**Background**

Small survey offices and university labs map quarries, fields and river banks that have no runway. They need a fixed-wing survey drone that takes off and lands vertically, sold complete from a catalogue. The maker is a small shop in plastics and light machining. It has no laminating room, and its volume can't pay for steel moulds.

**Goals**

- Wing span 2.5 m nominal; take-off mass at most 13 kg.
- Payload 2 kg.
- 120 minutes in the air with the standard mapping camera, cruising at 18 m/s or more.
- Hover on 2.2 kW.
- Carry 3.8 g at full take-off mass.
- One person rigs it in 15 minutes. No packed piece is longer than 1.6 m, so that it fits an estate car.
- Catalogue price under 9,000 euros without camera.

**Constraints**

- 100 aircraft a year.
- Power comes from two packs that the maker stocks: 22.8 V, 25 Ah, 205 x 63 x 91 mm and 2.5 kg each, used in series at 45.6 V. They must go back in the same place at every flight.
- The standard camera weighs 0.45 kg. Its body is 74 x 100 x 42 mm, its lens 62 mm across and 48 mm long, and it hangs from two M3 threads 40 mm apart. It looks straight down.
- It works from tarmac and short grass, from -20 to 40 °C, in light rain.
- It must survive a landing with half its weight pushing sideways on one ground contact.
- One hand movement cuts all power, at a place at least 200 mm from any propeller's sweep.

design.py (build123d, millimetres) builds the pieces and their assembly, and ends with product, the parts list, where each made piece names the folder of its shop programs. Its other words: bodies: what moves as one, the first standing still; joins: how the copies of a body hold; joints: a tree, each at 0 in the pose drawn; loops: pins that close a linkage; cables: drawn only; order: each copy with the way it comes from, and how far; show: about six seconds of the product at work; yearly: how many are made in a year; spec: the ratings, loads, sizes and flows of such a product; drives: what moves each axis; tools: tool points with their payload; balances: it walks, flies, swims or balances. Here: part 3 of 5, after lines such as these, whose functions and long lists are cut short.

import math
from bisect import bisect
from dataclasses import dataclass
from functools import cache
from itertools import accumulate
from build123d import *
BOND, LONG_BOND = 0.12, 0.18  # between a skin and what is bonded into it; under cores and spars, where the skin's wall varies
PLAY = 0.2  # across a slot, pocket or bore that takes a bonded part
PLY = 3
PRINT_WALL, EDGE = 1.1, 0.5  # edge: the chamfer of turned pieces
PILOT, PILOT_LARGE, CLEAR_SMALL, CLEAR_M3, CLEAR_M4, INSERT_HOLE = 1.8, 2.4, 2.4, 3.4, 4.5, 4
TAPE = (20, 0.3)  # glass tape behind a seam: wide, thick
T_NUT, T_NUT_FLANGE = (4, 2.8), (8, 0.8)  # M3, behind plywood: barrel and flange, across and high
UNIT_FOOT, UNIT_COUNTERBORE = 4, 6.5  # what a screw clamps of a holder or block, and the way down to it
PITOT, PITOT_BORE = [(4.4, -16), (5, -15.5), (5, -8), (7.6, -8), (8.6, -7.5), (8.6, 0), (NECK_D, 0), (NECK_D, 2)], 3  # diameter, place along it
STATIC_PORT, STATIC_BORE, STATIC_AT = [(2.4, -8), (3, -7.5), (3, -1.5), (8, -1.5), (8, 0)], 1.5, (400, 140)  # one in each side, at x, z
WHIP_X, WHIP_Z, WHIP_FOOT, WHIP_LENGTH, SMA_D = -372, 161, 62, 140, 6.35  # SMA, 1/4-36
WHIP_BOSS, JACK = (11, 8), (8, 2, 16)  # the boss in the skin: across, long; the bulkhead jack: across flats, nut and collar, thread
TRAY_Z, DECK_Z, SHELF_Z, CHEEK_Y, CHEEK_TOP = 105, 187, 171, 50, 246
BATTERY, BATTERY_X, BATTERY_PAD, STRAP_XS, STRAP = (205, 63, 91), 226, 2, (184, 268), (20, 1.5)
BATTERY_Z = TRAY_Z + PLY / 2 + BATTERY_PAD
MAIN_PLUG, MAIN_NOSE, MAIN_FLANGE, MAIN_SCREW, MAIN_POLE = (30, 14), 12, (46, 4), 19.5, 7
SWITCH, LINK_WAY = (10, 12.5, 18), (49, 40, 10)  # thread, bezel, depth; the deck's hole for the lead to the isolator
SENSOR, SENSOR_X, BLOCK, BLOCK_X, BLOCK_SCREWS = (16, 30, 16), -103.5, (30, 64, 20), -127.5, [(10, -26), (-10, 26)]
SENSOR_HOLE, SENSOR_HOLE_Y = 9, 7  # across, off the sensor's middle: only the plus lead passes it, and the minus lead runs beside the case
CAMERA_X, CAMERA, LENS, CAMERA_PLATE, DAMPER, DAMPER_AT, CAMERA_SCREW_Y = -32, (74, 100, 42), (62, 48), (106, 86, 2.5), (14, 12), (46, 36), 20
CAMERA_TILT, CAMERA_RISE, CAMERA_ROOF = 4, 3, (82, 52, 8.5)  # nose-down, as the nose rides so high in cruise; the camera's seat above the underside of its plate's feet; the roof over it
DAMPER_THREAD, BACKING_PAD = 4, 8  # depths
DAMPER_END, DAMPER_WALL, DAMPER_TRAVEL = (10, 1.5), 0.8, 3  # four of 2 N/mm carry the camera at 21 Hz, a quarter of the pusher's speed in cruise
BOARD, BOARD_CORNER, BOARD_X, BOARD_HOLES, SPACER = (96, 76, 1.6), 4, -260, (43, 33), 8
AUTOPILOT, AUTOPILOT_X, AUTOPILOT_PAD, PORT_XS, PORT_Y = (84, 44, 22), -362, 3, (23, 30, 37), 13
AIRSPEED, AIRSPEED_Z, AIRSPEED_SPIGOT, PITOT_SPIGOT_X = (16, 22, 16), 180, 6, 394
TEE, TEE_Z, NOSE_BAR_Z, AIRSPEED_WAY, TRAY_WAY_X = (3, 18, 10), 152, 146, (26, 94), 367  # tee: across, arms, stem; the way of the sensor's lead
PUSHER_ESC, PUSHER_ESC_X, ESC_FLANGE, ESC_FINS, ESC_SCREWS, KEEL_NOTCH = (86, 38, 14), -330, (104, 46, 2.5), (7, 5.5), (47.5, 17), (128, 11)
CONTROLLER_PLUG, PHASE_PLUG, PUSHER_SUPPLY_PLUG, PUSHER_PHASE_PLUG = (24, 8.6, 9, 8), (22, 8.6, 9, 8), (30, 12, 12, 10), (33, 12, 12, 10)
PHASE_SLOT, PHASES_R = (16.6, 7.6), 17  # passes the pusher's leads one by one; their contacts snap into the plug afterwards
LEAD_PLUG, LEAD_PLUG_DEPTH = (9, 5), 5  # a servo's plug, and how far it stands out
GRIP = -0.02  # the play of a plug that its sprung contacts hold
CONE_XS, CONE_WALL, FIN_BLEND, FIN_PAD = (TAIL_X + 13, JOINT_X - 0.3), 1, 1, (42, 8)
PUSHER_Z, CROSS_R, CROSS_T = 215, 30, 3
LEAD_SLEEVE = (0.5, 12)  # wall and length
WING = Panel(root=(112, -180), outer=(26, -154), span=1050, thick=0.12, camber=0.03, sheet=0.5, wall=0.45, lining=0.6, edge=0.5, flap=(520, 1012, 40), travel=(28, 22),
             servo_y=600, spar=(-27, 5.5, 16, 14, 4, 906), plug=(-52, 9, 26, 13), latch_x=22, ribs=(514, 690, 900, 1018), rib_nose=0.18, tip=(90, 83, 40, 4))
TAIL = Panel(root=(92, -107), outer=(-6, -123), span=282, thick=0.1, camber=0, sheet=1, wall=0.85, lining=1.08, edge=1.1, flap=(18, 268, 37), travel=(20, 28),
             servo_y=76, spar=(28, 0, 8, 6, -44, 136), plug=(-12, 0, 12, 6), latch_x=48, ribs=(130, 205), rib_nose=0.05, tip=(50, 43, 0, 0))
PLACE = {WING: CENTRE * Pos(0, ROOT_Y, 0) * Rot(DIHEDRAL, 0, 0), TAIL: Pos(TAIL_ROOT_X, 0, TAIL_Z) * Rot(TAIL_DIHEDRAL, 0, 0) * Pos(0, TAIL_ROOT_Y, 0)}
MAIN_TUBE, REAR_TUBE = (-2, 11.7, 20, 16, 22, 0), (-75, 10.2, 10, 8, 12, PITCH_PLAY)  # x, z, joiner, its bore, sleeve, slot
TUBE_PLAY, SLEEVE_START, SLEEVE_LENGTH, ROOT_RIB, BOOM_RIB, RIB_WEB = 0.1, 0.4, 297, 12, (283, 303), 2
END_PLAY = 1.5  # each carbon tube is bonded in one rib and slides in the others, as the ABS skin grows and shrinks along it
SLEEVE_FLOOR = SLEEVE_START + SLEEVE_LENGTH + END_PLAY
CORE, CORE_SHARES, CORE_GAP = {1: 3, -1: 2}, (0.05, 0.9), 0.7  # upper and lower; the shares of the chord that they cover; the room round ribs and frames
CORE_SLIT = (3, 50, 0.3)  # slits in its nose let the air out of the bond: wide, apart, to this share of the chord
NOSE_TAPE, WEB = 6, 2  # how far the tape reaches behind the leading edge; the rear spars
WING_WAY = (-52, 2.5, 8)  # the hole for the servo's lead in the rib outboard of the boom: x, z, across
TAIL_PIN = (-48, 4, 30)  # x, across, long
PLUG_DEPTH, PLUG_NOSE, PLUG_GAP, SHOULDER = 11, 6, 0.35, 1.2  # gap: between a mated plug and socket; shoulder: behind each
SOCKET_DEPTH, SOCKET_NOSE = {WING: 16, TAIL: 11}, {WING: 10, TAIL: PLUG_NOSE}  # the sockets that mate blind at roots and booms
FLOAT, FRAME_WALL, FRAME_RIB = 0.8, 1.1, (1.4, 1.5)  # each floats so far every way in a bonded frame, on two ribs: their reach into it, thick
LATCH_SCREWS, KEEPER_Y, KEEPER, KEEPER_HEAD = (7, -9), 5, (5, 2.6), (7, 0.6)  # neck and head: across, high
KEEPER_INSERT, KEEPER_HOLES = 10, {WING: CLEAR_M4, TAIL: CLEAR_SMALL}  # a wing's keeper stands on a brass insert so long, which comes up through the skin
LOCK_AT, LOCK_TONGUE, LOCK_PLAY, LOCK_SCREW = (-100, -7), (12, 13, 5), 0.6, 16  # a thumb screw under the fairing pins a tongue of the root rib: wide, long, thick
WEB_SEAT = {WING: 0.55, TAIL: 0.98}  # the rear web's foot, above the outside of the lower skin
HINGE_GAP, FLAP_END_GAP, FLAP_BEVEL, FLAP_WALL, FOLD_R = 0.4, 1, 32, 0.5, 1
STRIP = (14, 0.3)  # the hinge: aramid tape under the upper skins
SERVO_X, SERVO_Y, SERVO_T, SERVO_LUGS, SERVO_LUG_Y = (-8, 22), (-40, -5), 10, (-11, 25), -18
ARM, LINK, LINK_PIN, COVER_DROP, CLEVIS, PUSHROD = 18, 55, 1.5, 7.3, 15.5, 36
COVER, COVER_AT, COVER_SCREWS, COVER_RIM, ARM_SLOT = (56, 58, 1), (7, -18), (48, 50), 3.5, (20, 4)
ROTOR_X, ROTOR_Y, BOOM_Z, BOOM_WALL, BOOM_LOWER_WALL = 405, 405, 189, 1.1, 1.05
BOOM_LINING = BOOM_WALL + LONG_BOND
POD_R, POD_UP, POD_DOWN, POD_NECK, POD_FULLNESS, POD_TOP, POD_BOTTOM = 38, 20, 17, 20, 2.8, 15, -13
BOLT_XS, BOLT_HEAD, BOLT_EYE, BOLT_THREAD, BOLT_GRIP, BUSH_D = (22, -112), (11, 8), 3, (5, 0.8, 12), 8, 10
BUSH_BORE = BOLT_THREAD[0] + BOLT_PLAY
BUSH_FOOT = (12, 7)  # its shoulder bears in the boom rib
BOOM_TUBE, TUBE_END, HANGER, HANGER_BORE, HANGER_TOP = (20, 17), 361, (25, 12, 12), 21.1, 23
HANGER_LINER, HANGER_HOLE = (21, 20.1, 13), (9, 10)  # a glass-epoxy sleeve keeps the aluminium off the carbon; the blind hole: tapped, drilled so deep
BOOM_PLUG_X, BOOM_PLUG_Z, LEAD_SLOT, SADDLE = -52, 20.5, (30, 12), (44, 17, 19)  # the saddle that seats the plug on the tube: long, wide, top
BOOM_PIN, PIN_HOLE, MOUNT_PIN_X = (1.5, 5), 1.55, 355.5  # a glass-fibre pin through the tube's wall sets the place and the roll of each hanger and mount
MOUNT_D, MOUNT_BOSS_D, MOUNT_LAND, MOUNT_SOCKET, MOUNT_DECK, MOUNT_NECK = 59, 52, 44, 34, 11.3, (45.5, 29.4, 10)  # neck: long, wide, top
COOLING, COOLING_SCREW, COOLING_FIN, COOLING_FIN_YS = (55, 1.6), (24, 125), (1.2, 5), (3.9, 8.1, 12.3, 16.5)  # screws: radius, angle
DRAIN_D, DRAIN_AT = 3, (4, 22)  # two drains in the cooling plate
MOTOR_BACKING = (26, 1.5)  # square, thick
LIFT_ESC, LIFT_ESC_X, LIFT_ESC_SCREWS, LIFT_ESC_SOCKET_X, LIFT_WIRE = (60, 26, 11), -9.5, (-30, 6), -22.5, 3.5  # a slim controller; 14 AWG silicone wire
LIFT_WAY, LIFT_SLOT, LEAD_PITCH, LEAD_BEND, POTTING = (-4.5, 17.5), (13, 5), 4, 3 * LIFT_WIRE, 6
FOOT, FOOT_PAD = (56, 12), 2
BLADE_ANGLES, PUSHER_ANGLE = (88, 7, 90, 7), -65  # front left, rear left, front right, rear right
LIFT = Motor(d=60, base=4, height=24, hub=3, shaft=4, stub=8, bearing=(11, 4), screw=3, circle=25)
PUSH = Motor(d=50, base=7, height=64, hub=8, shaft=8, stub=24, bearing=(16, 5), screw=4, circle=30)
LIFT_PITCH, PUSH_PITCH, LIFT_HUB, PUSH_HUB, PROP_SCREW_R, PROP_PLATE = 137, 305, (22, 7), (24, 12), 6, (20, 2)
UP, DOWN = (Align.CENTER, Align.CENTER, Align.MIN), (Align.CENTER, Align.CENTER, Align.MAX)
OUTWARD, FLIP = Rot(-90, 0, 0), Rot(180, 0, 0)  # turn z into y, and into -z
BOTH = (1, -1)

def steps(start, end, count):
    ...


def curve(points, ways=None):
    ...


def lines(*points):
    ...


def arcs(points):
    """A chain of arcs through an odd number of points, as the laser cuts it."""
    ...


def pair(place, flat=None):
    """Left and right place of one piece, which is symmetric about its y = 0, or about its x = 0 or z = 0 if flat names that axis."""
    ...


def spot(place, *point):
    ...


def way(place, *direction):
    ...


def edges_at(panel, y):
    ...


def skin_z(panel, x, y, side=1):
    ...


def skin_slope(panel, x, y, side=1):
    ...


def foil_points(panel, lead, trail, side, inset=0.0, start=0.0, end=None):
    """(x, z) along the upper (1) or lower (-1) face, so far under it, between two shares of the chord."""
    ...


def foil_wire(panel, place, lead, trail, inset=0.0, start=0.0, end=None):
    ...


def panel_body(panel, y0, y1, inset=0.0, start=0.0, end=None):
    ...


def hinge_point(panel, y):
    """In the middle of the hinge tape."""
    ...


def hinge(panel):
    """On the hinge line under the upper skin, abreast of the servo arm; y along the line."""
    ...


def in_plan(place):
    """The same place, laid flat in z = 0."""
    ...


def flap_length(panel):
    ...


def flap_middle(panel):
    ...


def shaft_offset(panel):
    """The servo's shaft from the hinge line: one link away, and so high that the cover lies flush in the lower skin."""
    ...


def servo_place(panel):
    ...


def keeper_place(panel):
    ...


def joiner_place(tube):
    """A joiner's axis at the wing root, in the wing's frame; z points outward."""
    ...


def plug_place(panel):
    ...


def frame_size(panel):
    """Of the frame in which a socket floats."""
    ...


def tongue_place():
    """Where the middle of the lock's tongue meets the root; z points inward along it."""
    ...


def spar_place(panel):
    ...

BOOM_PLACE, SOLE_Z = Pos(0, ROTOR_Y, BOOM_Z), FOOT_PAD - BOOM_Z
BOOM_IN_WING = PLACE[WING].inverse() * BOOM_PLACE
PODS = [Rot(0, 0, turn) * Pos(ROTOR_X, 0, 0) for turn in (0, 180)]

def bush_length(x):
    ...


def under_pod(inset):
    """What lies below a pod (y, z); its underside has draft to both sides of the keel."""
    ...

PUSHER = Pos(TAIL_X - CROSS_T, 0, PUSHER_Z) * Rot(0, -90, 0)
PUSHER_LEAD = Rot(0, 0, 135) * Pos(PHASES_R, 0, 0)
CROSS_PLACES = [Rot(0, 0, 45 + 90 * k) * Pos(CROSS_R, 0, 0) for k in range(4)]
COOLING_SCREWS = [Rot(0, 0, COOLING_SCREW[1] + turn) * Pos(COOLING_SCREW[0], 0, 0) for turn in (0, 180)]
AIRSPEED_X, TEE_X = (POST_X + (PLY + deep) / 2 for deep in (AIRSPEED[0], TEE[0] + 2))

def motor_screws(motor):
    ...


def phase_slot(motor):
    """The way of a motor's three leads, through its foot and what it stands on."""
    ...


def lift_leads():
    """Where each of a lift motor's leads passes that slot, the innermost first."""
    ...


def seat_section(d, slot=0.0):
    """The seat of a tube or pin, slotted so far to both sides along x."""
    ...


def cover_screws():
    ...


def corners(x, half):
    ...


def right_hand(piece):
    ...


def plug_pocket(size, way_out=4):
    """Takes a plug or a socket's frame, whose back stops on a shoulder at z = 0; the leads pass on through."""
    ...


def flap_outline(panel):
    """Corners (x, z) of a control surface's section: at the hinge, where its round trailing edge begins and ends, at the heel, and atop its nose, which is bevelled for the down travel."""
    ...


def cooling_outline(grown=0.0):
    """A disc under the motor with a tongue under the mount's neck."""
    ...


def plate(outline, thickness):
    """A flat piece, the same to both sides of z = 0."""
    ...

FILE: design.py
def make_camera_plate():
    """A foot under each pair of dampers, and between them a raised roof whose sloping underside tilts the camera; z = 0 is under the feet."""
    with BuildPart() as piece:
        Box(*CAMERA_ROOF, align=UP)
        with GridLocations(2 * DAMPER_AT[0], 0, 2, 1):
            Box(CAMERA_PLATE[0] - 2 * DAMPER_AT[0], CAMERA_PLATE[1], CAMERA_PLATE[2], align=UP)
        with Locations(CAMERA_SEAT):
            Box(CAMERA[0] + 2, CAMERA[1], CAMERA[2], align=DOWN, mode=Mode.SUBTRACT)
        with Locations(*corners(0, DAMPER_AT)):
            Cylinder(CLEAR_M3 / 2, 20, mode=Mode.SUBTRACT)
        with Locations(*[CAMERA_SEAT * Pos(0, s * CAMERA_SCREW_Y, 0) for s in BOTH]):
            Cylinder(CLEAR_M3 / 2, 20, mode=Mode.SUBTRACT)
        with Locations(*[CAMERA_SEAT * Pos(0, s * CAMERA_SCREW_Y, UNIT_FOOT) for s in BOTH]):
            Cylinder(UNIT_COUNTERBORE / 2, 10, align=UP, mode=Mode.SUBTRACT)
    return piece.part


def make_battery_pad():
    with BuildSketch() as outline:
        RectangleRounded(BATTERY[0] - 5, 2 * BATTERY[1] - 6, 6)
    return plate(outline.sketch, BATTERY_PAD)


def make_autopilot_pad():
    with BuildSketch() as outline:
        RectangleRounded(AUTOPILOT[0] - 4, AUTOPILOT[1] - 4, 4)
    return plate(outline.sketch, AUTOPILOT_PAD)


def make_power_board():
    with BuildPart() as board:
        with BuildSketch():
            RectangleRounded(*BOARD[:2], BOARD_CORNER)
            with Locations(*corners(0, BOARD_HOLES)):
                Circle(1.6, mode=Mode.SUBTRACT)
        extrude(amount=BOARD[2])
    return board.part


def nipple(outline, bore):
    """A turned hose nipple, from its outline (diameter, place along it)."""
    with BuildPart() as piece:
        with BuildSketch(Plane.XZ):
            (_, low), (d, high) = outline[0], outline[-1]
            Polygon(*[(size / 2, z) for size, z in outline[:-1]], (d / 2, high - EDGE), (d / 2 - EDGE, high), (bore / 2, high), (bore / 2, low), align=None)
        revolve(axis=Axis.Z)
    return piece.part


def make_pitot_socket():
    """The pitot mouth, at the nose's stagnation point; the hose goes on its spigot."""
    return nipple(PITOT, PITOT_BORE)


def make_static_port():
    """Bonded behind a small hole in each side; the two are joined, so that sideslip cancels."""
    return nipple(STATIC_PORT, STATIC_BORE)


def make_lead_sleeve():
    """Lines the slot of the cross mount and of the motor's foot, so that the leads do not chafe."""
    wall, length = LEAD_SLEEVE
    with BuildPart() as sleeve:
        with BuildSketch():
            add(phase_slot(PUSH))
            with Locations(PUSHER_LEAD):
                RectangleRounded(*(side - 2 * wall for side in PHASE_SLOT[::-1]), 2 - wall, mode=Mode.SUBTRACT)
        extrude(amount=length)
    return sleeve.part


def make_cross_mount():
    with BuildSketch() as cross:
        Circle(PUSH.d / 2)
        for angle in (45, 135):
            SlotCenterToCenter(2 * CROSS_R, 10, rotation=angle)
        Circle(6, mode=Mode.SUBTRACT)
        add(phase_slot(PUSH), mode=Mode.SUBTRACT)
        with Locations(*CROSS_PLACES):
            Circle(CLEAR_M3 / 2, mode=Mode.SUBTRACT)
        with Locations(*motor_screws(PUSH)):
            Circle(CLEAR_M4 / 2, mode=Mode.SUBTRACT)
    return plate(cross.sketch, CROSS_T)


def sole(size):
    with BuildSketch() as outline:
        SlotOverall(*size[:2])
    return plate(outline.sketch, FOOT_PAD)


def make_foot_pad():
    return sole(FOOT)


def make_fin_pad():
    return sole(FIN_PAD)


# ================================================================ inside the wings and tail panels
def rib(panel, y):
    """It reaches through the cores to both skins; ahead of a control surface it is stepped down for the hinge tape."""
    lead, trail = edges_at(panel, y + PLY / 2)
    in_flap, pivot = panel.flap[0] < y < panel.flap[1], hinge_point(panel, y)
    end = (lead - pivot.X - WEB - 1.2) / (lead - trail) if in_flap else 0.92
    upper, lower = (foil_points(panel, lead, trail, side, panel.lining, panel.rib_nose, end) for side in BOTH)
    middle = lambda x: (skin_z(panel, x, y) + skin_z(panel, x, y, -1)) / 2
    bores = [(*panel.spar[:2], panel.spar[2] + PLAY)] * (y < panel.spar[5])
    if panel is WING:
        bores += [WING_WAY] * (y < panel.servo_y)
        for x in (lead - share * (lead - trail) for share in (0.26, 0.38, 0.5, 0.64, 0.76) if share < end - 0.08):
            d = round(skin_z(panel, x, y) - skin_z(panel, x, y, -1) - 9)
            if d > 5 and all(abs(x - other) > (d + size) / 2 + 4 for other, _, size in bores):
                bores.append((x, middle(x), d))
    with BuildSketch() as outline:
        add(Face(Wire(arcs(upper) + lines(upper[-1], lower[-1]) + arcs(lower) + lines(lower[0], upper[0]))))
        for x, z, d in bores:
            with Locations((x, z)):
                Circle(d / 2, mode=Mode.SUBTRACT)
        if in_flap:
            with Locations(Pos(pivot.X, pivot.Z) * Rot(0, 0, -skin_slope(panel, pivot.X, y))):
                Rectangle(STRIP[0] + 1, 4 * STRIP[1], mode=Mode.SUBTRACT)
    return plate(outline.sketch, PLY)


CORE_YS = (ROOT_RIB + CORE_GAP, WING.ribs[-1] - PLY / 2 - CORE_GAP)


def core_cuts(side):
    """What is cut out of a core, in plan: slits, notches for the ribs, and the room of the aileron, its servo and its linkage."""
    cuts = []
    with BuildSketch():
        ribs = [BOOM_RIB, *[(y - PLY / 2, y + PLY / 2) for y in WING.ribs]]
        for (_, y0), (y1, _) in zip([(0, ROOT_RIB), *ribs], ribs):
            for y in steps(y0, y1, round((y1 - y0) / CORE_SLIT[1]) + 1)[1:-1]:
                lead, trail = edges_at(WING, y)
                with Locations((lead - CORE_SLIT[2] * (lead - trail), y)):
                    cuts.append(Rectangle(lead - trail, CORE_SLIT[0], align=(Align.MIN, Align.CENTER)))
        for y0, y1 in ribs[:-1]:
            lead, trail = edges_at(WING, y0)
            with Locations((lead - WING.rib_nose * (lead - trail) + 2 * CORE_GAP, (y0 + y1) / 2)):
                cuts.append(Rectangle(lead - trail, y1 - y0 + 2 * CORE_GAP, align=(Align.MAX, Align.CENTER)))
        with Locations(in_plan(flap_middle(WING)) * Pos(STRIP[0] / 2 + CORE_GAP, 0)):
            cuts.append(Rectangle(2 * WING.flap[2], flap_length(WING) + 2 * (WING.flap[0] - WING.ribs[0]), align=(Align.MAX, Align.CENTER)))
        if side < 0:
            long, wide = (size + 2 * (COVER_RIM + 2 * CORE_GAP) for size in COVER[:2])
            with Locations(in_plan(servo_place(WING) * Pos(*COVER_AT, -COVER_DROP)) * Pos(long / 2, 0)):
                cuts.append(Rectangle(2 * long, wide, align=(Align.MAX, Align.CENTER)))
    return [cut.face() for cut in cuts]


def core_points(side, y, depth):
    """(x, y, z) across a core, so deep into it."""
    return [(x, y, z) for x, z in foil_points(WING, *edges_at(WING, y), side, WING.wall + LONG_BOND + depth, *CORE_SHARES)]


@cache
def wing_core(side):
    """Cut flat, and laid warm into the upper (1) or lower (-1) skin."""
    wires = []
    for y in steps(*CORE_YS, 8):
        outer, inner = (curve(core_points(side, y, depth)) for depth in (0, CORE[side]))
        wires.append(Wire([outer, *lines(outer @ 1, inner @ 1), inner, *lines(inner @ 0, outer @ 0)]))
    with BuildPart() as core:
        add(Solid.make_loft(wires))
        for cut in core_cuts(side):  # each stands square to the sheet at its closed end, the one nearer the spar
            x, y, _ = min(cut.vertices(), key=lambda corner: abs(corner.X - WING.spar[0]))
            middle = skin_z(WING, x, y, side) - side * (WING.lining + CORE[side] / 2)
            extrude(Pos(0, 0, middle) * cut, 40, dir=way(Rot(0, skin_slope(WING, x, y, side), 0), 0, 0, 1), both=True, mode=Mode.SUBTRACT)
    return core.part


def make_wing_upper_core_left():
    return wing_core(1)


def make_wing_upper_core_right():
    return right_hand(wing_core(1))


def make_wing_lower_core_left():
    return wing_core(-1)


def make_wing_lower_core_right():
    return right_hand(wing_core(-1))


@cache
def make_nose_tape_left():
    """Laps both skins behind the wing's leading edge, from the root rib to where the tip begins."""
    with BuildPart() as tape:
        with BuildSketch():
            ends = [(edges_at(WING, y)[0], y) for y in (CORE_YS[0], WING.span)]
            Polygon(*ends, *[(x - WING.lining - NOSE_TAPE, y) for x, y in ends[::-1]], align=None)
        extrude(amount=20, both=True)
        add(panel_body(WING, 0, WING.span + 5, WING.lining), mode=Mode.INTERSECT)
        add(panel_body(WING, 0, WING.span + 5, WING.lining + TAPE[1]), mode=Mode.SUBTRACT)
    return tape.part


def make_nose_tape_right():
    return right_hand(make_nose_tape_left())


def make_aileron_root_rib():
    return rib(WING, WING.ribs[0])


def make_servo_rib():
    return rib(WING, WING.ribs[1])


def make_outer_rib():
    return rib(WING, WING.ribs[2])


def make_tip_rib():
    return rib(WING, WING.ribs[3])


def make_tail_inner_rib():
    return rib(TAIL, TAIL.ribs[0])


def make_tail_outer_rib():
    return rib(TAIL, TAIL.ribs[1])


def web_place(panel):
    return flap_middle(panel) * Pos(HINGE_GAP + PLAY + WEB / 2, 0, 0) * Plane.YZ.location


def hinge_web(panel):
    """The rear spar, which stands between the lower skin and the hinge tape and closes the panel there. It is of the skins' ABS, and grows with them."""
    points = []
    for along, side in ((-1, -1), (1, -1), (1, 1), (-1, 1)):
        y = along * flap_length(panel) / 2
        at = spot(flap_middle(panel), HINGE_GAP + PLAY, y, 0)
        points.append((y, -STRIP[1] / 2 if side > 0 else round(skin_z(panel, at.X, at.Y, side) + WEB_SEAT[panel] - at.Z, 2)))
    with BuildSketch() as outline:
        Polygon(*points, align=None)
    return plate(outline.sketch, WEB)


def make_aileron_web():
    return hinge_web(WING)


def make_ruddervator_web():
    return hinge_web(TAIL)


def hinge_strip(panel):
    """Aramid tape that bends: the hinge."""
    with BuildSketch() as outline:
        Rectangle(STRIP[0], flap_length(panel) - 2)
    return plate(outline.sketch, STRIP[1])


def make_aileron_hinge():
    return hinge_strip(WING)


def make_ruddervator_hinge():
    return hinge_strip(TAIL)


def dished_rib(panel, y0, y1, open_side, bosses, bores, nose=0.0):
    """A printed rib: a web and a slightly tapered rim, with bosses round its bores; it begins at the share nose of the chord."""
    lining, shift = panel.lining, open_side * RIB_WEB
    with BuildPart() as dish:
        add(panel_body(panel, y0 + shift, y1 + shift, lining + PRINT_WALL, max(0.04, nose + 0.008), 0.86))
        add(bosses, mode=Mode.SUBTRACT)
    with BuildPart() as piece:
        add(Solid.make_loft([foil_wire(panel, Pos(0, y, 0), *edges_at(panel, y), lining + lead_in, nose, 0.92) for y, lead_in in zip((y0, y1), (-0.05, 0.15)[::open_side])]))
        add(dish.part, mode=Mode.SUBTRACT)
        add(bores, mode=Mode.SUBTRACT)
    return piece.part


def led_in(d, length, slot=0.0):
    """A seat along z from its mouth at z = 0, which is chamfered."""
    with BuildPart() as bore:
        extrude(seat_section(d + 2 * EDGE, slot), -1)
        extrude(seat_section(d, slot), length)
        chamfer(bore.faces().filter_by(Plane.XY).sort_by(Axis.Z)[1].inner_wires()[0].edges(), EDGE - 0.05)
    return bore.part


def lock_tongue():
    """Its eye clears the lock's screw, which takes load only if the latch lets go."""
    wide, long, thick = LOCK_TONGUE
    with BuildPart() as tongue:
        with Locations((0, 0, -1)):
            Box(wide, thick, long + 1, align=UP)
        chamfer(tongue.edges().group_by(Axis.Z)[-1], 2 * EDGE)
        with Locations(Pos(0, 0, -LOCK_AT[1]) * OUTWARD):
            Cylinder(1.5 + LOCK_PLAY, 2 * thick, mode=Mode.SUBTRACT)
    return tongue.part


def root_rib(panel):
    if panel is WING:  # the spar's socket is blind
        tubes = [*[(joiner_place(tube), tube[4] + PLAY, 20, tube[5]) for tube in (MAIN_TUBE, REAR_TUBE)],
                 (spar_place(panel) * Pos(0, 0, ROOT_RIB) * FLIP, panel.spar[2] + PLAY, ROOT_RIB - panel.spar[4] + END_PLAY, 0)]
    else:
        tubes = [(Pos(TAIL_PIN[0], 0, 0) * OUTWARD, TAIL_PIN[1] + 0.1, 20, 0), (spar_place(panel), panel.spar[2] + PLAY, 20, 0)]
    hole, depth = (INSERT_HOLE, KEEPER_INSERT + 1) if panel is WING else (PILOT, 8)
    with BuildPart() as bosses:
        for place, d, _, slot in tubes:
            with Locations(place):
                Box(d + 2 * slot + 3, 60, 60)
        with Locations(plug_place(panel)):
            Box(panel.plug[2] + 3, 60, 60)
        with Locations(keeper_place(panel)):
            Cylinder(hole / 2 + 2.3, 2 * (depth + 1))
        if panel is WING:
            with Locations(tongue_place()):
                Box(LOCK_TONGUE[0], 60, 10)
    with BuildPart() as bores:
        for place, *size in tubes:
            add(place * led_in(*size))
        add(plug_place(panel) * Pos(0, 0, PLUG_DEPTH) * FLIP * plug_pocket(panel.plug[2:]))
        with Locations(keeper_place(panel)):
            Cylinder(hole / 2, 2 * depth)
    with BuildPart() as piece:
        add(dished_rib(panel, 0, ROOT_RIB, 1, bosses.part, bores.part))
        if panel is WING:
            add(tongue_place() * lock_tongue())
    return piece.part


@cache
def make_root_rib_left():
    return root_rib(WING)


def make_root_rib_right():
    return right_hand(make_root_rib_left())


@cache
def make_tail_root_rib_left():
    return root_rib(TAIL)


def make_tail_root_rib_right():
    return right_hand(make_tail_root_rib_left())


BOOM_PLUG = Pos(BOOM_PLUG_X, 0, BOOM_PLUG_Z) * FLIP
BOOM_SOCKET = BOOM_IN_WING * BOOM_PLUG * Pos(0, 0, -SOCKET_DEPTH[WING] - PLUG_GAP)  # the back of its frame; y points to the root


@cache
def make_boom_rib_left():
    """Takes the ends of the sleeves, the two bushes and the socket for the boom, whose leads leave it sideways, toward the root."""
    ends = [(joiner_place(tube) * Pos(0, 0, BOOM_RIB[0]), tube[4] + PLAY, tube[5]) for tube in (MAIN_TUBE, REAR_TUBE)]
    spar = spar_place(WING) * Pos(0, 0, BOOM_RIB[1]) * FLIP
    feet = [BOOM_IN_WING * Pos(x, 0, HANGER_TOP + BUSH_FOOT[1]) for x in BOLT_XS]
    with BuildPart() as bosses:
        for place, d, slot in [*ends, (spar, WING.spar[2] + PLAY, 0)]:
            with Locations(place):
                Box(d + 2 * slot + 3, 70, 60)
        with Locations(*feet):
            Box(BUSH_FOOT[0] + 4, 40, 70)
        with Locations(BOOM_SOCKET * Pos(0, 0, -SHOULDER)):
            Box(frame_size(WING)[0] + 4, 40, 20, align=UP)
    with BuildPart() as bores:
        for place, d, slot in ends:
            add(place * led_in(d, SLEEVE_FLOOR - BOOM_RIB[0], slot))
        add(spar * led_in(WING.spar[2] + PLAY, 30))
        with Locations(*feet):
            Cylinder((BUSH_D + PLAY) / 2, 70)
            Cylinder((BUSH_FOOT[0] + PLAY) / 2, 20, align=DOWN)
        add(BOOM_SOCKET * plug_pocket(frame_size(WING)))
        with Locations(BOOM_SOCKET * Pos(0, WING.plug[3], -2)):
            Box(WING.plug[2] - 9, WING.plug[3], SOCKET_DEPTH[WING] - SOCKET_NOSE[WING] + 3, align=UP)
        with Locations(Pos(WING.plug[0], SLEEVE_LENGTH, 13) * OUTWARD):
            Cylinder(3, 20)
    return dished_rib(WING, *BOOM_RIB, -1, bosses.part, bores.part, WING.rib_nose)


def make_boom_rib_right():
    return right_hand(make_boom_rib_left())

def bush(x):
    """Drawn with its foot up."""
    length, (foot, high) = bush_length(x), BUSH_FOOT
    with BuildPart() as piece:
        Cylinder(BUSH_D / 2, length, align=UP)
        with Locations((0, 0, length)):
            Cylinder(foot / 2, high, align=DOWN)
        ends = piece.edges().filter_by(GeomType.CIRCLE).sort_by(Axis.Z)
        chamfer([ends[0], ends[-1]], EDGE)
        Cylinder(BUSH_BORE / 2, length, align=UP, mode=Mode.SUBTRACT)
    return piece.part


def make_front_bush():
    return bush(BOLT_XS[0])


def make_rear_bush():
    return bush(BOLT_XS[1])


def boom_bolt(x):
    """M5, with a round head and a cross hole for a tommy bar."""
    with BuildPart() as bolt:
        Cylinder(BOLT_HEAD[0] / 2, BOLT_HEAD[1], align=UP)
        chamfer(bolt.edges().sort_by(Axis.Z)[-1], EDGE)
        Cylinder(BOLT_THREAD[0] / 2, bush_length(x) + BOLT_GRIP, align=DOWN)
        chamfer(bolt.edges().sort_by(Axis.Z)[0], EDGE)
        with Locations(Pos(0, 0, BOLT_HEAD[1] / 2) * OUTWARD):
            Cylinder(BOLT_EYE / 2, 2 * BOLT_HEAD[0], mode=Mode.SUBTRACT)
    return bolt.part


def make_front_bolt():
    return boom_bolt(BOLT_XS[0])


def make_rear_bolt():
    return boom_bolt(BOLT_XS[1])


@cache
def servo_frame(panel):
    """Bonded round the opening in the lower skin; the servo and its cover are screwed to it."""
    face = COVER[2] - COVER_DROP
    with BuildPart() as frame:
        with Locations((*COVER_AT, face + 2)):
            Box(COVER[0] + 2 * COVER_RIM, COVER[1] + 2 * COVER_RIM, 6, align=DOWN)
        with Locations(*cover_screws()):
            Cylinder(3, 6, align=DOWN)
        with Locations(*[(x + math.copysign(3.2, x), SERVO_LUG_Y, face) for x in SERVO_LUGS]):
            Box(11.6, 10, 6.2 - face, align=UP)
        add(servo_place(panel).inverse() * panel_body(panel, panel.servo_y - 70, panel.servo_y + 30, panel.lining), mode=Mode.INTERSECT)
        with Locations((*COVER_AT, face)):
            Box(COVER[0] - 2.5, COVER[1] - 2.5, 1.8, align=UP)
            Box(COVER[0] + 0.8, COVER[1] + 0.8, 5, align=DOWN, mode=Mode.SUBTRACT)
        with Locations((COVER_AT[0], COVER_AT[1] - 1, 1)):
            Box(SERVO_LUGS[1] - SERVO_LUGS[0] + 6.5, 43, 12, align=DOWN, mode=Mode.SUBTRACT)
        Box(*ARM_SLOT, 20, mode=Mode.SUBTRACT)
        with Locations((sum(SERVO_X) / 2, SERVO_Y[0])):  # the way in of the servo's plug
            Box(LEAD_PLUG[0] + 2, 2 * LEAD_PLUG_DEPTH + 1, 20, mode=Mode.SUBTRACT)
        with Locations(*cover_screws(), *[(x, SERVO_LUG_Y, 0) for x in SERVO_LUGS]):
            Cylinder(PILOT / 2, 20, mode=Mode.SUBTRACT)
    return frame.part


def make_aileron_servo_frame_left():
    return servo_frame(WING)


def make_aileron_servo_frame_right():
    return right_hand(servo_frame(WING))


def make_tail_servo_frame_left():
    return servo_frame(TAIL)


def make_tail_servo_frame_right():
    return right_hand(servo_frame(TAIL))


def make_servo_cover():
    with BuildSketch() as outline:
        with Locations(COVER_AT):
            RectangleRounded(*COVER[:2], 4)
        SlotOverall(*ARM_SLOT, mode=Mode.SUBTRACT)
        with Locations(*cover_screws()):
            Circle(CLEAR_SMALL / 2, mode=Mode.SUBTRACT)
    return plate(outline.sketch, COVER[2])


def horn(panel):
    """Its foot is bonded under the control surface; its eye lies one arm's length below the hinge line."""
    tail, heel = flap_outline(panel)[2:4]
    aft = (tail - heel).normalized()
    down = Vector(-aft.Y, aft.X)
    front, rear = heel + aft + down * 0.05, heel + aft * 17 + down * 0.05
    with BuildPart() as piece:
        with BuildSketch(Plane.XZ):
            Polygon(front, rear, rear + down * 1.2, front + down * 1.2, align=None)
        extrude(amount=7, both=True)
        with BuildSketch(Plane.XZ):
            Polygon(front + down, rear + down, (-0.8, -ARM - 2.4), (0.8, -ARM + 2.4), align=None)
            with Locations((0, -ARM)):
                Circle(2.6)
                Circle((LINK_PIN + PLAY) / 2, mode=Mode.SUBTRACT)
        extrude(amount=1, both=True)
    return piece.part


def make_aileron_horn():
    return horn(WING)


def make_ruddervator_horn():
    return horn(TAIL)


# ================================================================ inside the booms
MOUNT_FLOOR, MOTOR_SEAT = POD_BOTTOM + BOOM_LINING, POD_TOP + 0.3


def make_motor_mount():
    """Fills a pod: a socket for the tube toward -x, the motor's seat on top, and below them the controller's room, which runs on into the neck."""
    (long, wide, top), shoulder = MOUNT_NECK, TUBE_END - ROTOR_X
    socket = Pos(shoulder, 0, 0) * Rot(0, -90, 0)
    with BuildPart() as mount:
        with BuildSketch(Plane.XY.offset(MOUNT_FLOOR)):
            RectangleRounded(long, wide, 3, align=(Align.MAX, Align.CENTER))
            Circle(MOUNT_D / 2 - 1, mode=Mode.SUBTRACT)
        extrude(amount=top - MOUNT_FLOOR)
        with BuildSketch(Plane.XZ):
            wall, roof = MOUNT_D / 2, POD_TOP - BOOM_WALL - 0.02  # the upper shell comes out thinnest over the roof
            Polygon((0, MOUNT_DECK), (wall - 1.5, MOUNT_DECK), (wall - 1.5, MOUNT_FLOOR + 3), (wall - 3.5, MOUNT_FLOOR + 1.2), (wall - 3.5, MOUNT_FLOOR), (wall, MOUNT_FLOOR),
                    (wall, roof), (MOUNT_BOSS_D / 2, roof), (MOUNT_BOSS_D / 2, MOTOR_SEAT), (0, MOTOR_SEAT), align=None)
        revolve(axis=Axis.Z)
        with BuildSketch(Plane.XY.offset(MOUNT_FLOOR)):  # four lands round the cooling plate, for the lower shells
            Circle(wall)
            Rectangle(2 * MOUNT_D, MOUNT_LAND, mode=Mode.INTERSECT)
            Rectangle(2 * MOUNT_D, wide + 1, mode=Mode.SUBTRACT)
            add(cooling_outline(0.4), mode=Mode.SUBTRACT)
        extrude(amount=-1)
        extrude(Plane.YZ * under_pod(BOOM_LOWER_WALL + LONG_BOND), 2 * POD_R, both=True, mode=Mode.SUBTRACT)
        with Locations(socket * Pos(0, 0, shoulder + wall - 1)):
            Cylinder(BOOM_TUBE[0] / 2 + 1.7, MOUNT_SOCKET - shoulder - wall + 1, align=UP)
        with BuildSketch(Plane.XY.offset(MOUNT_FLOOR)):
            RectangleRounded(long - 3, LIFT_ESC[1] + 0.6, 1, align=(Align.MAX, Align.CENTER))
        extrude(amount=top - 1.4 - MOUNT_FLOOR, mode=Mode.SUBTRACT)
        with Locations(socket):
            Cylinder(BOOM_TUBE[1] / 2, 10, mode=Mode.SUBTRACT)
        add(socket * Pos(0, 0, MOUNT_SOCKET) * FLIP * led_in(BOOM_TUBE[0] + PLAY, MOUNT_SOCKET), mode=Mode.SUBTRACT)
        with Locations((MOUNT_PIN_X - ROTOR_X, 0, 0)):
            Cylinder(PIN_HOLE / 2, BOOM_TUBE[0], align=UP, mode=Mode.SUBTRACT)
        with Locations((0, 0, MOUNT_FLOOR)), Locations(*COOLING_SCREWS):
            with Locations((-3, 0)):
                Box(wall - COOLING_SCREW[0] + 2, 6, 6, align=(Align.MIN, Align.CENTER, Align.MIN))
            Cylinder(PILOT / 2, 6, align=UP, mode=Mode.SUBTRACT)
        with Locations((0, 0, MOTOR_SEAT)), Locations(*motor_screws(LIFT)):
            Cylinder(CLEAR_M3 / 2, 12, mode=Mode.SUBTRACT)
        extrude(Plane.XY.offset(MOTOR_SEAT) * phase_slot(LIFT), -6, mode=Mode.SUBTRACT)
    return mount.part


def make_motor_backing_plate():
    """Spreads the heads of the motor's screws over the nylon seat; its notch clears the leads."""
    with BuildSketch() as outline:
        RectangleRounded(MOTOR_BACKING[0], MOTOR_BACKING[0], 4)
        Circle(4, mode=Mode.SUBTRACT)
        with Locations(LIFT_WAY):
            SlotOverall(LIFT_SLOT[0] + 1, LIFT_SLOT[1] + 1, rotation=90, mode=Mode.SUBTRACT)
        with Locations(*motor_screws(LIFT)):
            Circle(CLEAR_M3 / 2, mode=Mode.SUBTRACT)
    return plate(outline.sketch, MOTOR_BACKING[1])


def make_lead_potting():
    """Fills the slot of a lift motor's foot and of its mount round the leads, so that rain runs off over the foot; z = 0 is the foot's top."""
    with BuildPart() as potting:
        with BuildSketch():
            offset(phase_slot(LIFT), -0.02)
            with Locations(*lift_leads()):
                Circle(LIFT_WIRE / 2, mode=Mode.SUBTRACT)
        extrude(amount=-POTTING)
    return potting.part


def make_slot_guard():
    """Lines the slot of the boom's tube, whose carbon conducts and would chafe the leads, and seats the boom's plug over it."""
    (long, wide), radius, along = LEAD_SLOT, BOOM_TUBE[0] / 2, (0, 90, 0)
    with BuildPart() as guard:
        Cylinder(radius + 1.3, SADDLE[0], rotation=along)
        with BuildSketch():
            RectangleRounded(WING.plug[2] + 6, SADDLE[1], 2)
        extrude(amount=SADDLE[2])
        Cylinder(radius + PLAY / 2, 2 * long, rotation=along, mode=Mode.SUBTRACT)
        with BuildSketch():
            SlotOverall(long - PLAY, wide - PLAY)
        extrude(amount=radius + 1)
        Cylinder(BOOM_TUBE[1] / 2 - 1, 2 * long, rotation=along, mode=Mode.SUBTRACT)
        split(bisect_by=Plane.XY.offset(3))
        with Locations((0, 0, BOOM_PLUG_Z - PLUG_DEPTH)):
            Box(WING.plug[2] + PLAY, WING.plug[3] + PLAY, 2 * PLUG_DEPTH, align=UP, mode=Mode.SUBTRACT)
        with BuildSketch():
            SlotOverall(WING.plug[2] - 2, wide - 2.4)
        extrude(amount=radius, mode=Mode.SUBTRACT)
    return guard.part


def cooling_section(wide):
    """A heat sink profile, so wide (y, z): its flat back is z = 0, and its fins hang down."""
    (thick, high), base = COOLING_FIN, COOLING[1]
    with BuildSketch() as section:
        Rectangle(wide, base, align=(Align.CENTER, Align.MAX))
        with Locations(*[(s * y, -base) for y in COOLING_FIN_YS for s in BOTH]):
            Rectangle(thick, high, align=(Align.CENTER, Align.MAX))
    return section.sketch


def cooling_holes():
    return [*[(place, CLEAR_SMALL) for place in COOLING_SCREWS], *[(Pos(x, 0, 0), CLEAR_M3) for x in LIFT_ESC_SCREWS], *[(Pos(s * DRAIN_AT[0], s * DRAIN_AT[1], 0), DRAIN_D) for s in BOTH]]


def make_cooling_plate():
    """Closes the pod from below, but for two drains; the controller is screwed to it on thermal paste, and its fins stand in the rotor's wash."""
    with BuildPart() as sink:
        extrude(Plane.YZ * cooling_section(COOLING[0] + 2), 50, both=True)
        extrude(cooling_outline(), -10, mode=Mode.INTERSECT)
        for place, d in cooling_holes():
            with Locations(place):
                Cylinder(d / 2, 20, mode=Mode.SUBTRACT)
    return sink.part


def make_boom_hanger():
    """A collar on the boom's tube with a post; its M5 hole for the bolt that comes down through the wing is blind, so that no water reaches the tube."""
    (across, post, thick), (d, pitch, _), (tapped, drilled) = HANGER, BOLT_THREAD, HANGER_HOLE
    with BuildPart() as hanger:
        with BuildSketch() as outline:
            Circle(across / 2)
            Rectangle(post, HANGER_TOP, align=(Align.CENTER, Align.MIN))
            fillet([v for v in outline.vertices() if 5 < v.Y < 15], 5.5)
            Circle(HANGER_BORE / 2, mode=Mode.SUBTRACT)
        extrude(amount=thick / 2, both=True)
        chamfer(hanger.edges().filter_by(GeomType.CIRCLE).filter_by(lambda edge: edge.is_closed), EDGE)
        with BuildSketch(), Locations((0, HANGER_TOP)):
            core = (d - pitch) / 2
            Polygon((0, 0), (0, -drilled - core / math.tan(math.radians(59))), (core, -drilled), (core, -tapped), (d / 2, -tapped), (d / 2, 0), align=None)
        revolve(axis=Axis.Y, mode=Mode.SUBTRACT)
        with Locations(OUTWARD):
            Cylinder(PIN_HOLE / 2, across, align=DOWN, mode=Mode.SUBTRACT)
    return hanger.part


def make_hanger_liner():
    with BuildPart() as liner:
        add(tube(*HANGER_LINER, align=Align.CENTER))
        with Locations(OUTWARD):
            Cylinder(PIN_HOLE / 2, HANGER[0], align=DOWN, mode=Mode.SUBTRACT)
    return liner.part


def make_propeller_plate():
    with BuildSketch() as disc:
        Circle(PROP_PLATE[0] / 2)
        Circle(LIFT.shaft / 2 + 0.15, mode=Mode.SUBTRACT)
        with PolarLocations(PROP_SCREW_R, 2, 90):
            Circle(1.6, mode=Mode.SUBTRACT)
    return plate(disc.sketch, PROP_PLATE[1])


# ================================================================ other bought parts
def tube(outside, bore, length, align=UP, lead_in=0.0):
    with BuildPart() as piece:
        Cylinder(outside / 2, length, align=align)
        if lead_in:
            chamfer(piece.edges().filter_by(GeomType.CIRCLE), lead_in)
        if bore:
            Cylinder(bore / 2, length, align=align, mode=Mode.SUBTRACT)
    return piece.part


BOOM_PINS = [*[Pos(x, 0, 0) * FLIP for x in BOLT_XS], *[Pos(x, 0, 0) for x in (MOUNT_PIN_X, -MOUNT_PIN_X)]]


def make_boom_tube():
    with BuildPart() as piece:
        with Locations(Pos(-TUBE_END, 0, 0) * Rot(0, 90, 0)):
            add(tube(*BOOM_TUBE, 2 * TUBE_END, lead_in=EDGE))
        with BuildSketch(), Locations((BOOM_PLUG_X, 0)):
            SlotOverall(*LEAD_SLOT)
        extrude(amount=BOOM_TUBE[0], mode=Mode.SUBTRACT)
        with Locations(*BOOM_PINS):
            Cylinder(PIN_HOLE / 2, BOOM_TUBE[0], align=UP, mode=Mode.SUBTRACT)
    return piece.part


def case(size, radius=3):
    """The housing of a bought unit, standing on z = 0."""
    with BuildPart() as box:
        with BuildSketch():
            RectangleRounded(*size[:2], radius)
        extrude(amount=size[2])
        chamfer(box.edges().group_by(Axis.Z)[-1], radius / 3)
    return box.part


# Where the supply plug and the motor's plug go into each controller
LOOP_X, LOOP_Y, LIFT_PLUG_Z = LIFT_WAY[0] + LEAD_BEND, lift_leads()[0][1] - LEAD_BEND, LIFT_ESC[2] + PLAY + PHASE_PLUG[1] / 2  # the middle of the leads' half turn
LIFT_SOCKETS = (Pos(LIFT_ESC_SOCKET_X, 0, LIFT_PLUG_Z) * Rot(0, -90, 0) * Rot(0, 0, 90),
                Pos(LOOP_X - PHASE_PLUG[2], 2 * LOOP_Y - LIFT_WAY[1], LIFT_PLUG_Z) * Rot(0, 90, 0) * Rot(0, 0, 90))
PUSHER_SOCKETS = [Pos(s * (PUSHER_ESC[0] / 2 - 10), 0, PUSHER_ESC[2]) * Rot(0, 0, 90) for s in BOTH]


def make_lift_controller():
    with BuildPart() as unit:
        with Locations((LIFT_ESC_X, 0, 0)):
            add(case(LIFT_ESC, 1.5))
        for place, (wide, high, _, nose) in zip(LIFT_SOCKETS, (CONTROLLER_PLUG, PHASE_PLUG)):
            with Locations(Pos(0, 0, -EDGE / 2) * place):
                Box(wide, high + EDGE, nose + 1, align=DOWN)
            extrude(place * plug_nose((wide, high), GRIP), -nose, mode=Mode.SUBTRACT)
        with Locations(*[(x, 0) for x in LIFT_ESC_SCREWS]):
            Cylinder(1.5, 5, align=UP, mode=Mode.SUBTRACT)
    return unit.part


def make_pusher_controller():
    """The top of its flange is z = 0."""
    (long, wide, thick), (count, pitch) = ESC_FLANGE, ESC_FINS
    with BuildPart() as unit:
        add(case(PUSHER_ESC))
        with BuildSketch():
            RectangleRounded(long, wide, 4)
            with Locations(*corners(0, ESC_SCREWS)):
                Circle(CLEAR_M3 / 2, mode=Mode.SUBTRACT)
        extrude(amount=-thick)
        with Locations((0, 0, -thick)), GridLocations(0, pitch, 1, count):
            Box(PUSHER_ESC[0], 1.5, KEEL_NOTCH[1] - thick, align=DOWN)
        for place, size in zip(PUSHER_SOCKETS, (PUSHER_SUPPLY_PLUG, PUSHER_PHASE_PLUG)):
            extrude(place * plug_nose(size, GRIP), -size[3], mode=Mode.SUBTRACT)
    return unit.part


def make_airspeed_sensor():
    """The front spigot takes the pitot hose, the rear one the static hose."""
    with BuildPart() as unit:
        add(case(AIRSPEED, 2))
        for x, d in ((TEE_X, TEE[0]), (PITOT_SPIGOT_X, PITOT[1][0])):
            with Locations((x - AIRSPEED_X, 0, 0)):
                add(tube(d, d / 2, AIRSPEED_SPIGOT, DOWN))
    return unit.part


def make_hose_tee():
    d, arms, stem = TEE
    with BuildPart() as tee:
        for size, mode in ((d, Mode.ADD), (STATIC_BORE, Mode.SUBTRACT)):
            Cylinder(size / 2, arms, rotation=(90, 0, 0), mode=mode)
            with Locations(Rot(0, -90, 0)):
                Cylinder(size / 2, stem, align=UP, mode=mode)
            if mode is Mode.ADD:
                Box(d + 2, d + 2, d + 2)
    return tee.part


def make_safety_switch():
    """Its bezel bears at z = 0."""
    d, bezel, depth = SWITCH
    with BuildPart() as switch:
        Cylinder(bezel / 2, 2, align=UP)
        chamfer(switch.edges().sort_by(Axis.Z)[-1], EDGE)
        Cylinder(d / 2 - 1, 3, align=UP)
        Cylinder(d / 2, depth, align=DOWN)
    return switch.part


def make_whip_jack():
    with BuildPart() as jack:
        with Locations((0, 0, -JACK[1])):
            add(hexagon(JACK[0], 1, JACK[1]))
            Cylinder(2, 6, align=DOWN)
        Cylinder(SMA_D / 2, JACK[2], align=UP)
    return jack.part


def make_autopilot():
    with BuildPart() as unit:
        add(case((*AUTOPILOT[:2], 13)))
        with Locations((0, 0, 13)):
            add(case((38, 38, AUTOPILOT[2] - 13), 4))
            with Locations(*[(s * x, 0) for x in PORT_XS for s in BOTH]), GridLocations(0, PORT_Y, 1, 3):
                Box(5, 10, 6, mode=Mode.SUBTRACT)
    return unit.part


def make_camera():
    with BuildPart() as camera:
        with Locations((0, 0, -CAMERA[2])):
            add(case(CAMERA, 5))
            Cylinder(LENS[0] / 2, LENS[1], align=DOWN)
        with Locations((0, 0, -CAMERA[2] - LENS[1])):
            Cone(LENS[0] / 2 - 6, 14, 5, align=UP, mode=Mode.SUBTRACT)
        with GridLocations(0, 2 * CAMERA_SCREW_Y, 1, 2):
            Cylinder(1.5, 6, align=DOWN, mode=Mode.SUBTRACT)
    return camera.part


def screwed_case(size, screws):
    """Its screws go in from the side of its lid."""
    with BuildPart() as holder:
        add(case(size, 3))
        with Locations(*[(x, y, size[2]) for x, y in screws]):
            CounterBoreHole(CLEAR_M3 / 2, UNIT_COUNTERBORE / 2, size[2] - UNIT_FOOT)
    return holder.part


def make_current_sensor():
    """It measures the sum of what flows through its hole; its own lead leaves through its base."""
    with BuildPart() as sensor:
        add(case(SENSOR))
        with Locations((0, SENSOR_HOLE_Y, SENSOR[2] / 2)):
            Cylinder(SENSOR_HOLE / 2, SENSOR[0], rotation=(0, 90, 0), mode=Mode.SUBTRACT)
    return sensor.part


def make_t_nut():
    """Its flange bears at z = 0. Without its prongs"""
    with BuildPart() as nut:
        Cylinder(T_NUT_FLANGE[0] / 2, T_NUT_FLANGE[1], align=UP)
        Cylinder(T_NUT[0] / 2, T_NUT[1], align=DOWN)
        Hole(1.5)
    return nut.part


def make_damper():
    """A thin silicone barrel between two ends: a stud on the upper one, a thread and the stop on the lower."""
    (across, high), (end, thick) = DAMPER, DAMPER_END
    with BuildPart() as damper:
        with BuildSketch(Plane.XZ):
            for inset, mode in ((0, Mode.ADD), (DAMPER_WALL, Mode.SUBTRACT)):
                with BuildLine():
                    bulge = ThreePointArc((end / 2 - inset, thick), (across / 2 - inset, high / 2), (end / 2 - inset, high - thick))
                    Polyline(bulge @ 1, (0, high - thick), (0, thick), bulge @ 0)
                make_face(mode=mode)
            with Locations((0, 0), (0, high - thick)):
                Rectangle(end / 2, thick, align=Align.MIN)
            Rectangle(2.5, high - thick - DAMPER_TRAVEL, align=Align.MIN)
            with Locations((0, high)):
                Rectangle(1.5, DAMPER_THREAD, align=Align.MIN)
        revolve(axis=Axis.Z)
        Cylinder(1.5, high - thick, align=UP, mode=Mode.SUBTRACT)
    return damper.part


def make_strap():
    wide, low, high = 2 * BATTERY[1] + 0.4, TRAY_Z - PLY / 2, BATTERY_Z + BATTERY[2]
    with BuildPart() as strap:
        with BuildSketch(Plane.YZ), Locations((0, (low + high) / 2)):
            RectangleRounded(wide + 2 * STRAP[1], high - low + 2 * STRAP[1], STRAP[1])
            Rectangle(wide, high - low, mode=Mode.SUBTRACT)
        extrude(amount=STRAP[0] / 2, both=True)
    return strap.part


def socket(size, depth=PLUG_DEPTH, play=0.1, nose=PLUG_NOSE):
    """Mouth at z = 0; a rib in one end is its key."""
    with BuildPart() as piece:
        add(Pos(0, 0, -depth) * case((*size, depth), 1.5))
        extrude(plug_nose(size, play), -nose, mode=Mode.SUBTRACT)
    return piece.part


def frame_ribs(panel, room=0.0):
    """Behind the nose, at both ends of a floating socket: its frame's two ribs, or the grooves for them."""
    (wide, high), (reach, thick) = panel.plug[2:], FRAME_RIB
    with BuildPart() as ribs:
        with Locations((0, 0, -SOCKET_NOSE[panel] - thick)):
            Box(wide + 2 * FLOAT, high + 2 * FLOAT, thick + room / 8, align=DOWN)
            Box(wide - 2 * (reach + room), 2 * high, 2 * thick, align=DOWN, mode=Mode.SUBTRACT)
    return ribs.part


def floating_socket(panel):
    """Its chamfered mouth finds the plug before the key does."""
    (wide, high), lead_in = panel.plug[2:], 0.4
    with BuildPart() as piece:
        add(socket((wide, high), SOCKET_DEPTH[panel] - EDGE, nose=SOCKET_NOSE[panel]))
        with BuildSketch():
            RectangleRounded(wide - 2.8, high - 2.2, min(1, high / 10))
        extrude(amount=-2, mode=Mode.SUBTRACT)
        chamfer(piece.faces().sort_by(Axis.Z)[-1].inner_wires()[0].edges(), lead_in)
        add(frame_ribs(panel, FLOAT), mode=Mode.SUBTRACT)
    return piece.part


def socket_frame(panel):
    """Mouth at z = 0; behind the nose its long sides are open for the leads."""
    (wide, high), depth = (side + 2 * FLOAT for side in panel.plug[2:]), SOCKET_DEPTH[panel]
    with BuildPart() as frame:
        with BuildSketch():
            RectangleRounded(*frame_size(panel), 1)
            Rectangle(wide, high, mode=Mode.SUBTRACT)
        extrude(amount=-depth)
        with Locations((0, 0, 1 - SOCKET_NOSE[panel])):
            Box(wide, 2 * high, depth, align=DOWN, mode=Mode.SUBTRACT)
        add(frame_ribs(panel))
    return frame.part


def plug_nose(size, play=0.0):
    with BuildSketch() as nose:
        RectangleRounded(size[0] - 3 + 2 * play, size[1] - 2.4 + 2 * play, min(1, size[1] / 10))
        with Locations((size[0] / 2 - 1.5 + play, 0)):
            Rectangle(2 - play, min(1.4, size[1] / 5) - 2 * play, mode=Mode.SUBTRACT)
    return nose.sketch


def plug(size, depth=PLUG_DEPTH, nose=PLUG_NOSE):
    """Its nose is tapered at the tip."""
    with BuildPart() as piece:
        Box(size[0] - 3, size[1] - 2.4, nose, align=DOWN)
        chamfer(piece.edges().group_by(Axis.Z)[0], size[1] / 12)
        extrude(plug_nose(size), -nose, mode=Mode.INTERSECT)
        add(case((*size[:2], depth), 1.5))
    return piece.part


def flanged(body, low):
    """A main connector with its flange, which begins at the height low."""
    with BuildPart() as piece:
        with BuildSketch(Plane.XY.offset(low)):
            RectangleRounded(MAIN_FLANGE[0], MAIN_PLUG[1], 3)
            Rectangle(MAIN_PLUG[0] - 2.4, MAIN_PLUG[1], mode=Mode.SUBTRACT)
            with GridLocations(2 * MAIN_SCREW, 0, 2, 1):
                Circle(CLEAR_M3 / 2, mode=Mode.SUBTRACT)
        extrude(amount=MAIN_FLANGE[1])
        add(body)
    return piece.part


def make_latch():
    """Base with two ears, lever and wire loop, which lies under the keeper's head; the joint lies at y = 0."""
    inside = KEEPER_HEAD[0] + PLAY
    with BuildPart() as latch:
        with BuildSketch(), Locations((0, LATCH_SCREWS[1])):
            SlotCenterToCenter(2 * LATCH_SCREWS[0], 5)
            with GridLocations(2 * LATCH_SCREWS[0], 0, 2, 1):
                Circle(CLEAR_SMALL / 2, mode=Mode.SUBTRACT)
        extrude(amount=1)
        with BuildSketch(Plane.YZ):
            Polygon((-2.5, 0), (-2.5, 3), (-5, 4.2), (-16, 3), (-16, 2), (-12, 1.6), (-12, 0), align=None)
        extrude(amount=3.2, both=True)
        with BuildSketch(Plane.XY.offset(0.9)), Locations((0, KEEPER_Y + (KEEPER[0] - inside) / 2 - 4.5)):
            SlotCenterToCenter(9, inside + 2.6, rotation=90)
            SlotCenterToCenter(9, inside, rotation=90, mode=Mode.SUBTRACT)
        extrude(amount=1.3)
    return latch.part


def make_keeper(bore=CLEAR_SMALL):
    with BuildPart() as keeper:
        Cylinder(KEEPER[0] / 2, KEEPER[1], align=UP)
        with Locations((0, 0, KEEPER[1])):
            Cylinder(KEEPER_HEAD[0] / 2, KEEPER_HEAD[1], align=UP)
        Cylinder(bore / 2, 10, mode=Mode.SUBTRACT)
    return keeper.part


SERVO_SOCKET = Pos(sum(SERVO_X) / 2, SERVO_Y[0], 0) * Rot(90, 0, 0)


def make_servo():
    with BuildPart() as servo:
        with Locations((sum(SERVO_X) / 2, sum(SERVO_Y) / 2)):
            Box(SERVO_X[1] - SERVO_X[0], SERVO_Y[1] - SERVO_Y[0], SERVO_T)
        fillet(servo.edges().filter_by(Axis.Y), 1.5)
        with BuildSketch(), Locations((sum(SERVO_LUGS) / 2, SERVO_LUG_Y)):
            SlotCenterToCenter(SERVO_LUGS[1] - SERVO_LUGS[0], 5.6)
            with GridLocations(SERVO_LUGS[1] - SERVO_LUGS[0], 0, 2, 1):
                Circle(CLEAR_SMALL / 2, mode=Mode.SUBTRACT)
        extrude(amount=1, both=True)
        with Locations(Pos(0, SERVO_Y[1], 0) * OUTWARD):
            Cylinder(2.53, 6.1, align=DOWN, mode=Mode.SUBTRACT)
        extrude(SERVO_SOCKET * plug_nose(LEAD_PLUG, GRIP), -PLUG_NOSE, mode=Mode.SUBTRACT)
    return servo.part


def make_servo_arm():
    with BuildPart() as arm:
        with BuildSketch(Plane.XZ):
            Circle(3.6)
            Polygon((-3, 0), (-2.2, -ARM), (2.2, -ARM), (3, 0), align=None)
            with Locations((0, -ARM)):
                Circle(2.3)
                Circle(LINK_PIN / 2 + 0.03, mode=Mode.SUBTRACT)
        extrude(amount=1, both=True)
        with Locations(OUTWARD):
            Cylinder(2.5, 6 - SERVO_Y[1], align=DOWN)
    return arm.part


def make_clevis():
    with BuildPart() as clevis:
        with BuildSketch(Plane.XZ), Locations((3.4, 0)):
            RectangleRounded(11.2, 4.4, 2)
        extrude(amount=2.5, both=True)
        with Locations(Pos(CLEVIS, 0, 0) * Rot(0, -90, 0)):
            Cylinder(2, 8.5, align=UP)
            Cylinder(1, 7.5, align=UP, mode=Mode.SUBTRACT)
        Box(11, 2.3, 6, mode=Mode.SUBTRACT)
        with Locations(OUTWARD):
            Cylinder(LINK_PIN / 2, 6, mode=Mode.SUBTRACT)
    return clevis.part


def screw(d, length, head, high, kind):
    """A standard screw: "button" has a hexagon socket, "tapping" a pan head with a cross and a point."""
    r, top, tip = d / 2, {"button": 0.45, "tapping": 0.67, "knurled": 0.9}[kind] * head / 2, (0.8 * d, 0.2) if kind == "tapping" else (0.12 * d, 0.38 * d)
    shoulder = {"button": 0.3, "tapping": 0.58, "knurled": 0.8}[kind] * high
    with BuildPart() as piece:
        with BuildSketch(Plane.XZ):
            Polygon((0, -length), (tip[1], -length), (r, tip[0] - length), (r, 0), (head / 2, 0), (head / 2, shoulder), (top, high), (0, high), align=None)
        revolve(axis=Axis.Z)
        with BuildSketch(Plane.XY.offset(high)):
            if kind == "tapping":
                Rectangle(d, 0.5)
                Rectangle(0.5, d)
            elif kind != "knurled":
                RegularPolygon(0.38 * d, 6)
            else:
                Rectangle(head, 0.8)
        extrude(amount=-0.5 * high, mode=Mode.SUBTRACT)
    return piece.part


def hexagon(across_flats, bore, high):
    with BuildPart() as piece:
        with BuildSketch():
            RegularPolygon(across_flats / 2, 6, major_radius=False)
            Circle(bore / 2, mode=Mode.SUBTRACT)
        extrude(amount=high)
    return piece.part


def make_lock_nut():
    with BuildPart() as nut:
        add(hexagon(13, 8, 6.8))
        with Locations((0, 0, 6.8)):
            Cone(6.1, 5.2, 2.4, align=UP)
        Cylinder(4, 30, mode=Mode.SUBTRACT)
    return nut.part


# ================================================================ where the copies stand; left before right, wing before tail, front before rear
def on(panel, place=Pos(), flat=None):
    return pair(PLACE[panel] * place, flat)


def on_panels(place_of, flat=None):
    return [place for panel in (WING, TAIL) for place in on(panel, place_of(panel), flat)]


def each(places, *inner):
    return [place * one for place in places for one in inner]


def link_place(panel):
    """At the horn's eye, x toward the servo arm's."""
    reach = shaft_offset(panel)
    return hinge(panel) * Pos(0, 0, -ARM) * Rot(0, math.degrees(math.atan2(-reach.Z, reach.X)), 0)


def strip_place(panel):
    at = flap_middle(panel).position
    return flap_middle(panel) * Rot(0, skin_slope(panel, at.X, at.Y), 0)


def servo_screws(*inner):
    return [pair(PLACE[panel] * servo_place(panel) * one)[side] for panel in (WING, TAIL) for side in (0, 1) for one in inner]


WINGS, TAILS, BOOMS, HINGES, LINKS = on(WING), on(TAIL), pair(BOOM_PLACE), on_panels(hinge), on_panels(link_place)
SHAFTS = on_panels(lambda panel: hinge(panel) * Pos(shaft_offset(panel)))
MOUNTS = each(BOOMS, *PODS)
MOTORS = each(MOUNTS, Pos(0, 0, MOTOR_SEAT))
ROTORS = [Pos(motor.position) * Rot(0, 0, angle) for motor, angle in zip(MOTORS, BLADE_ANGLES)]
PUSHER_ROTOR = PUSHER * Rot(0, 0, PUSHER_ANGLE)
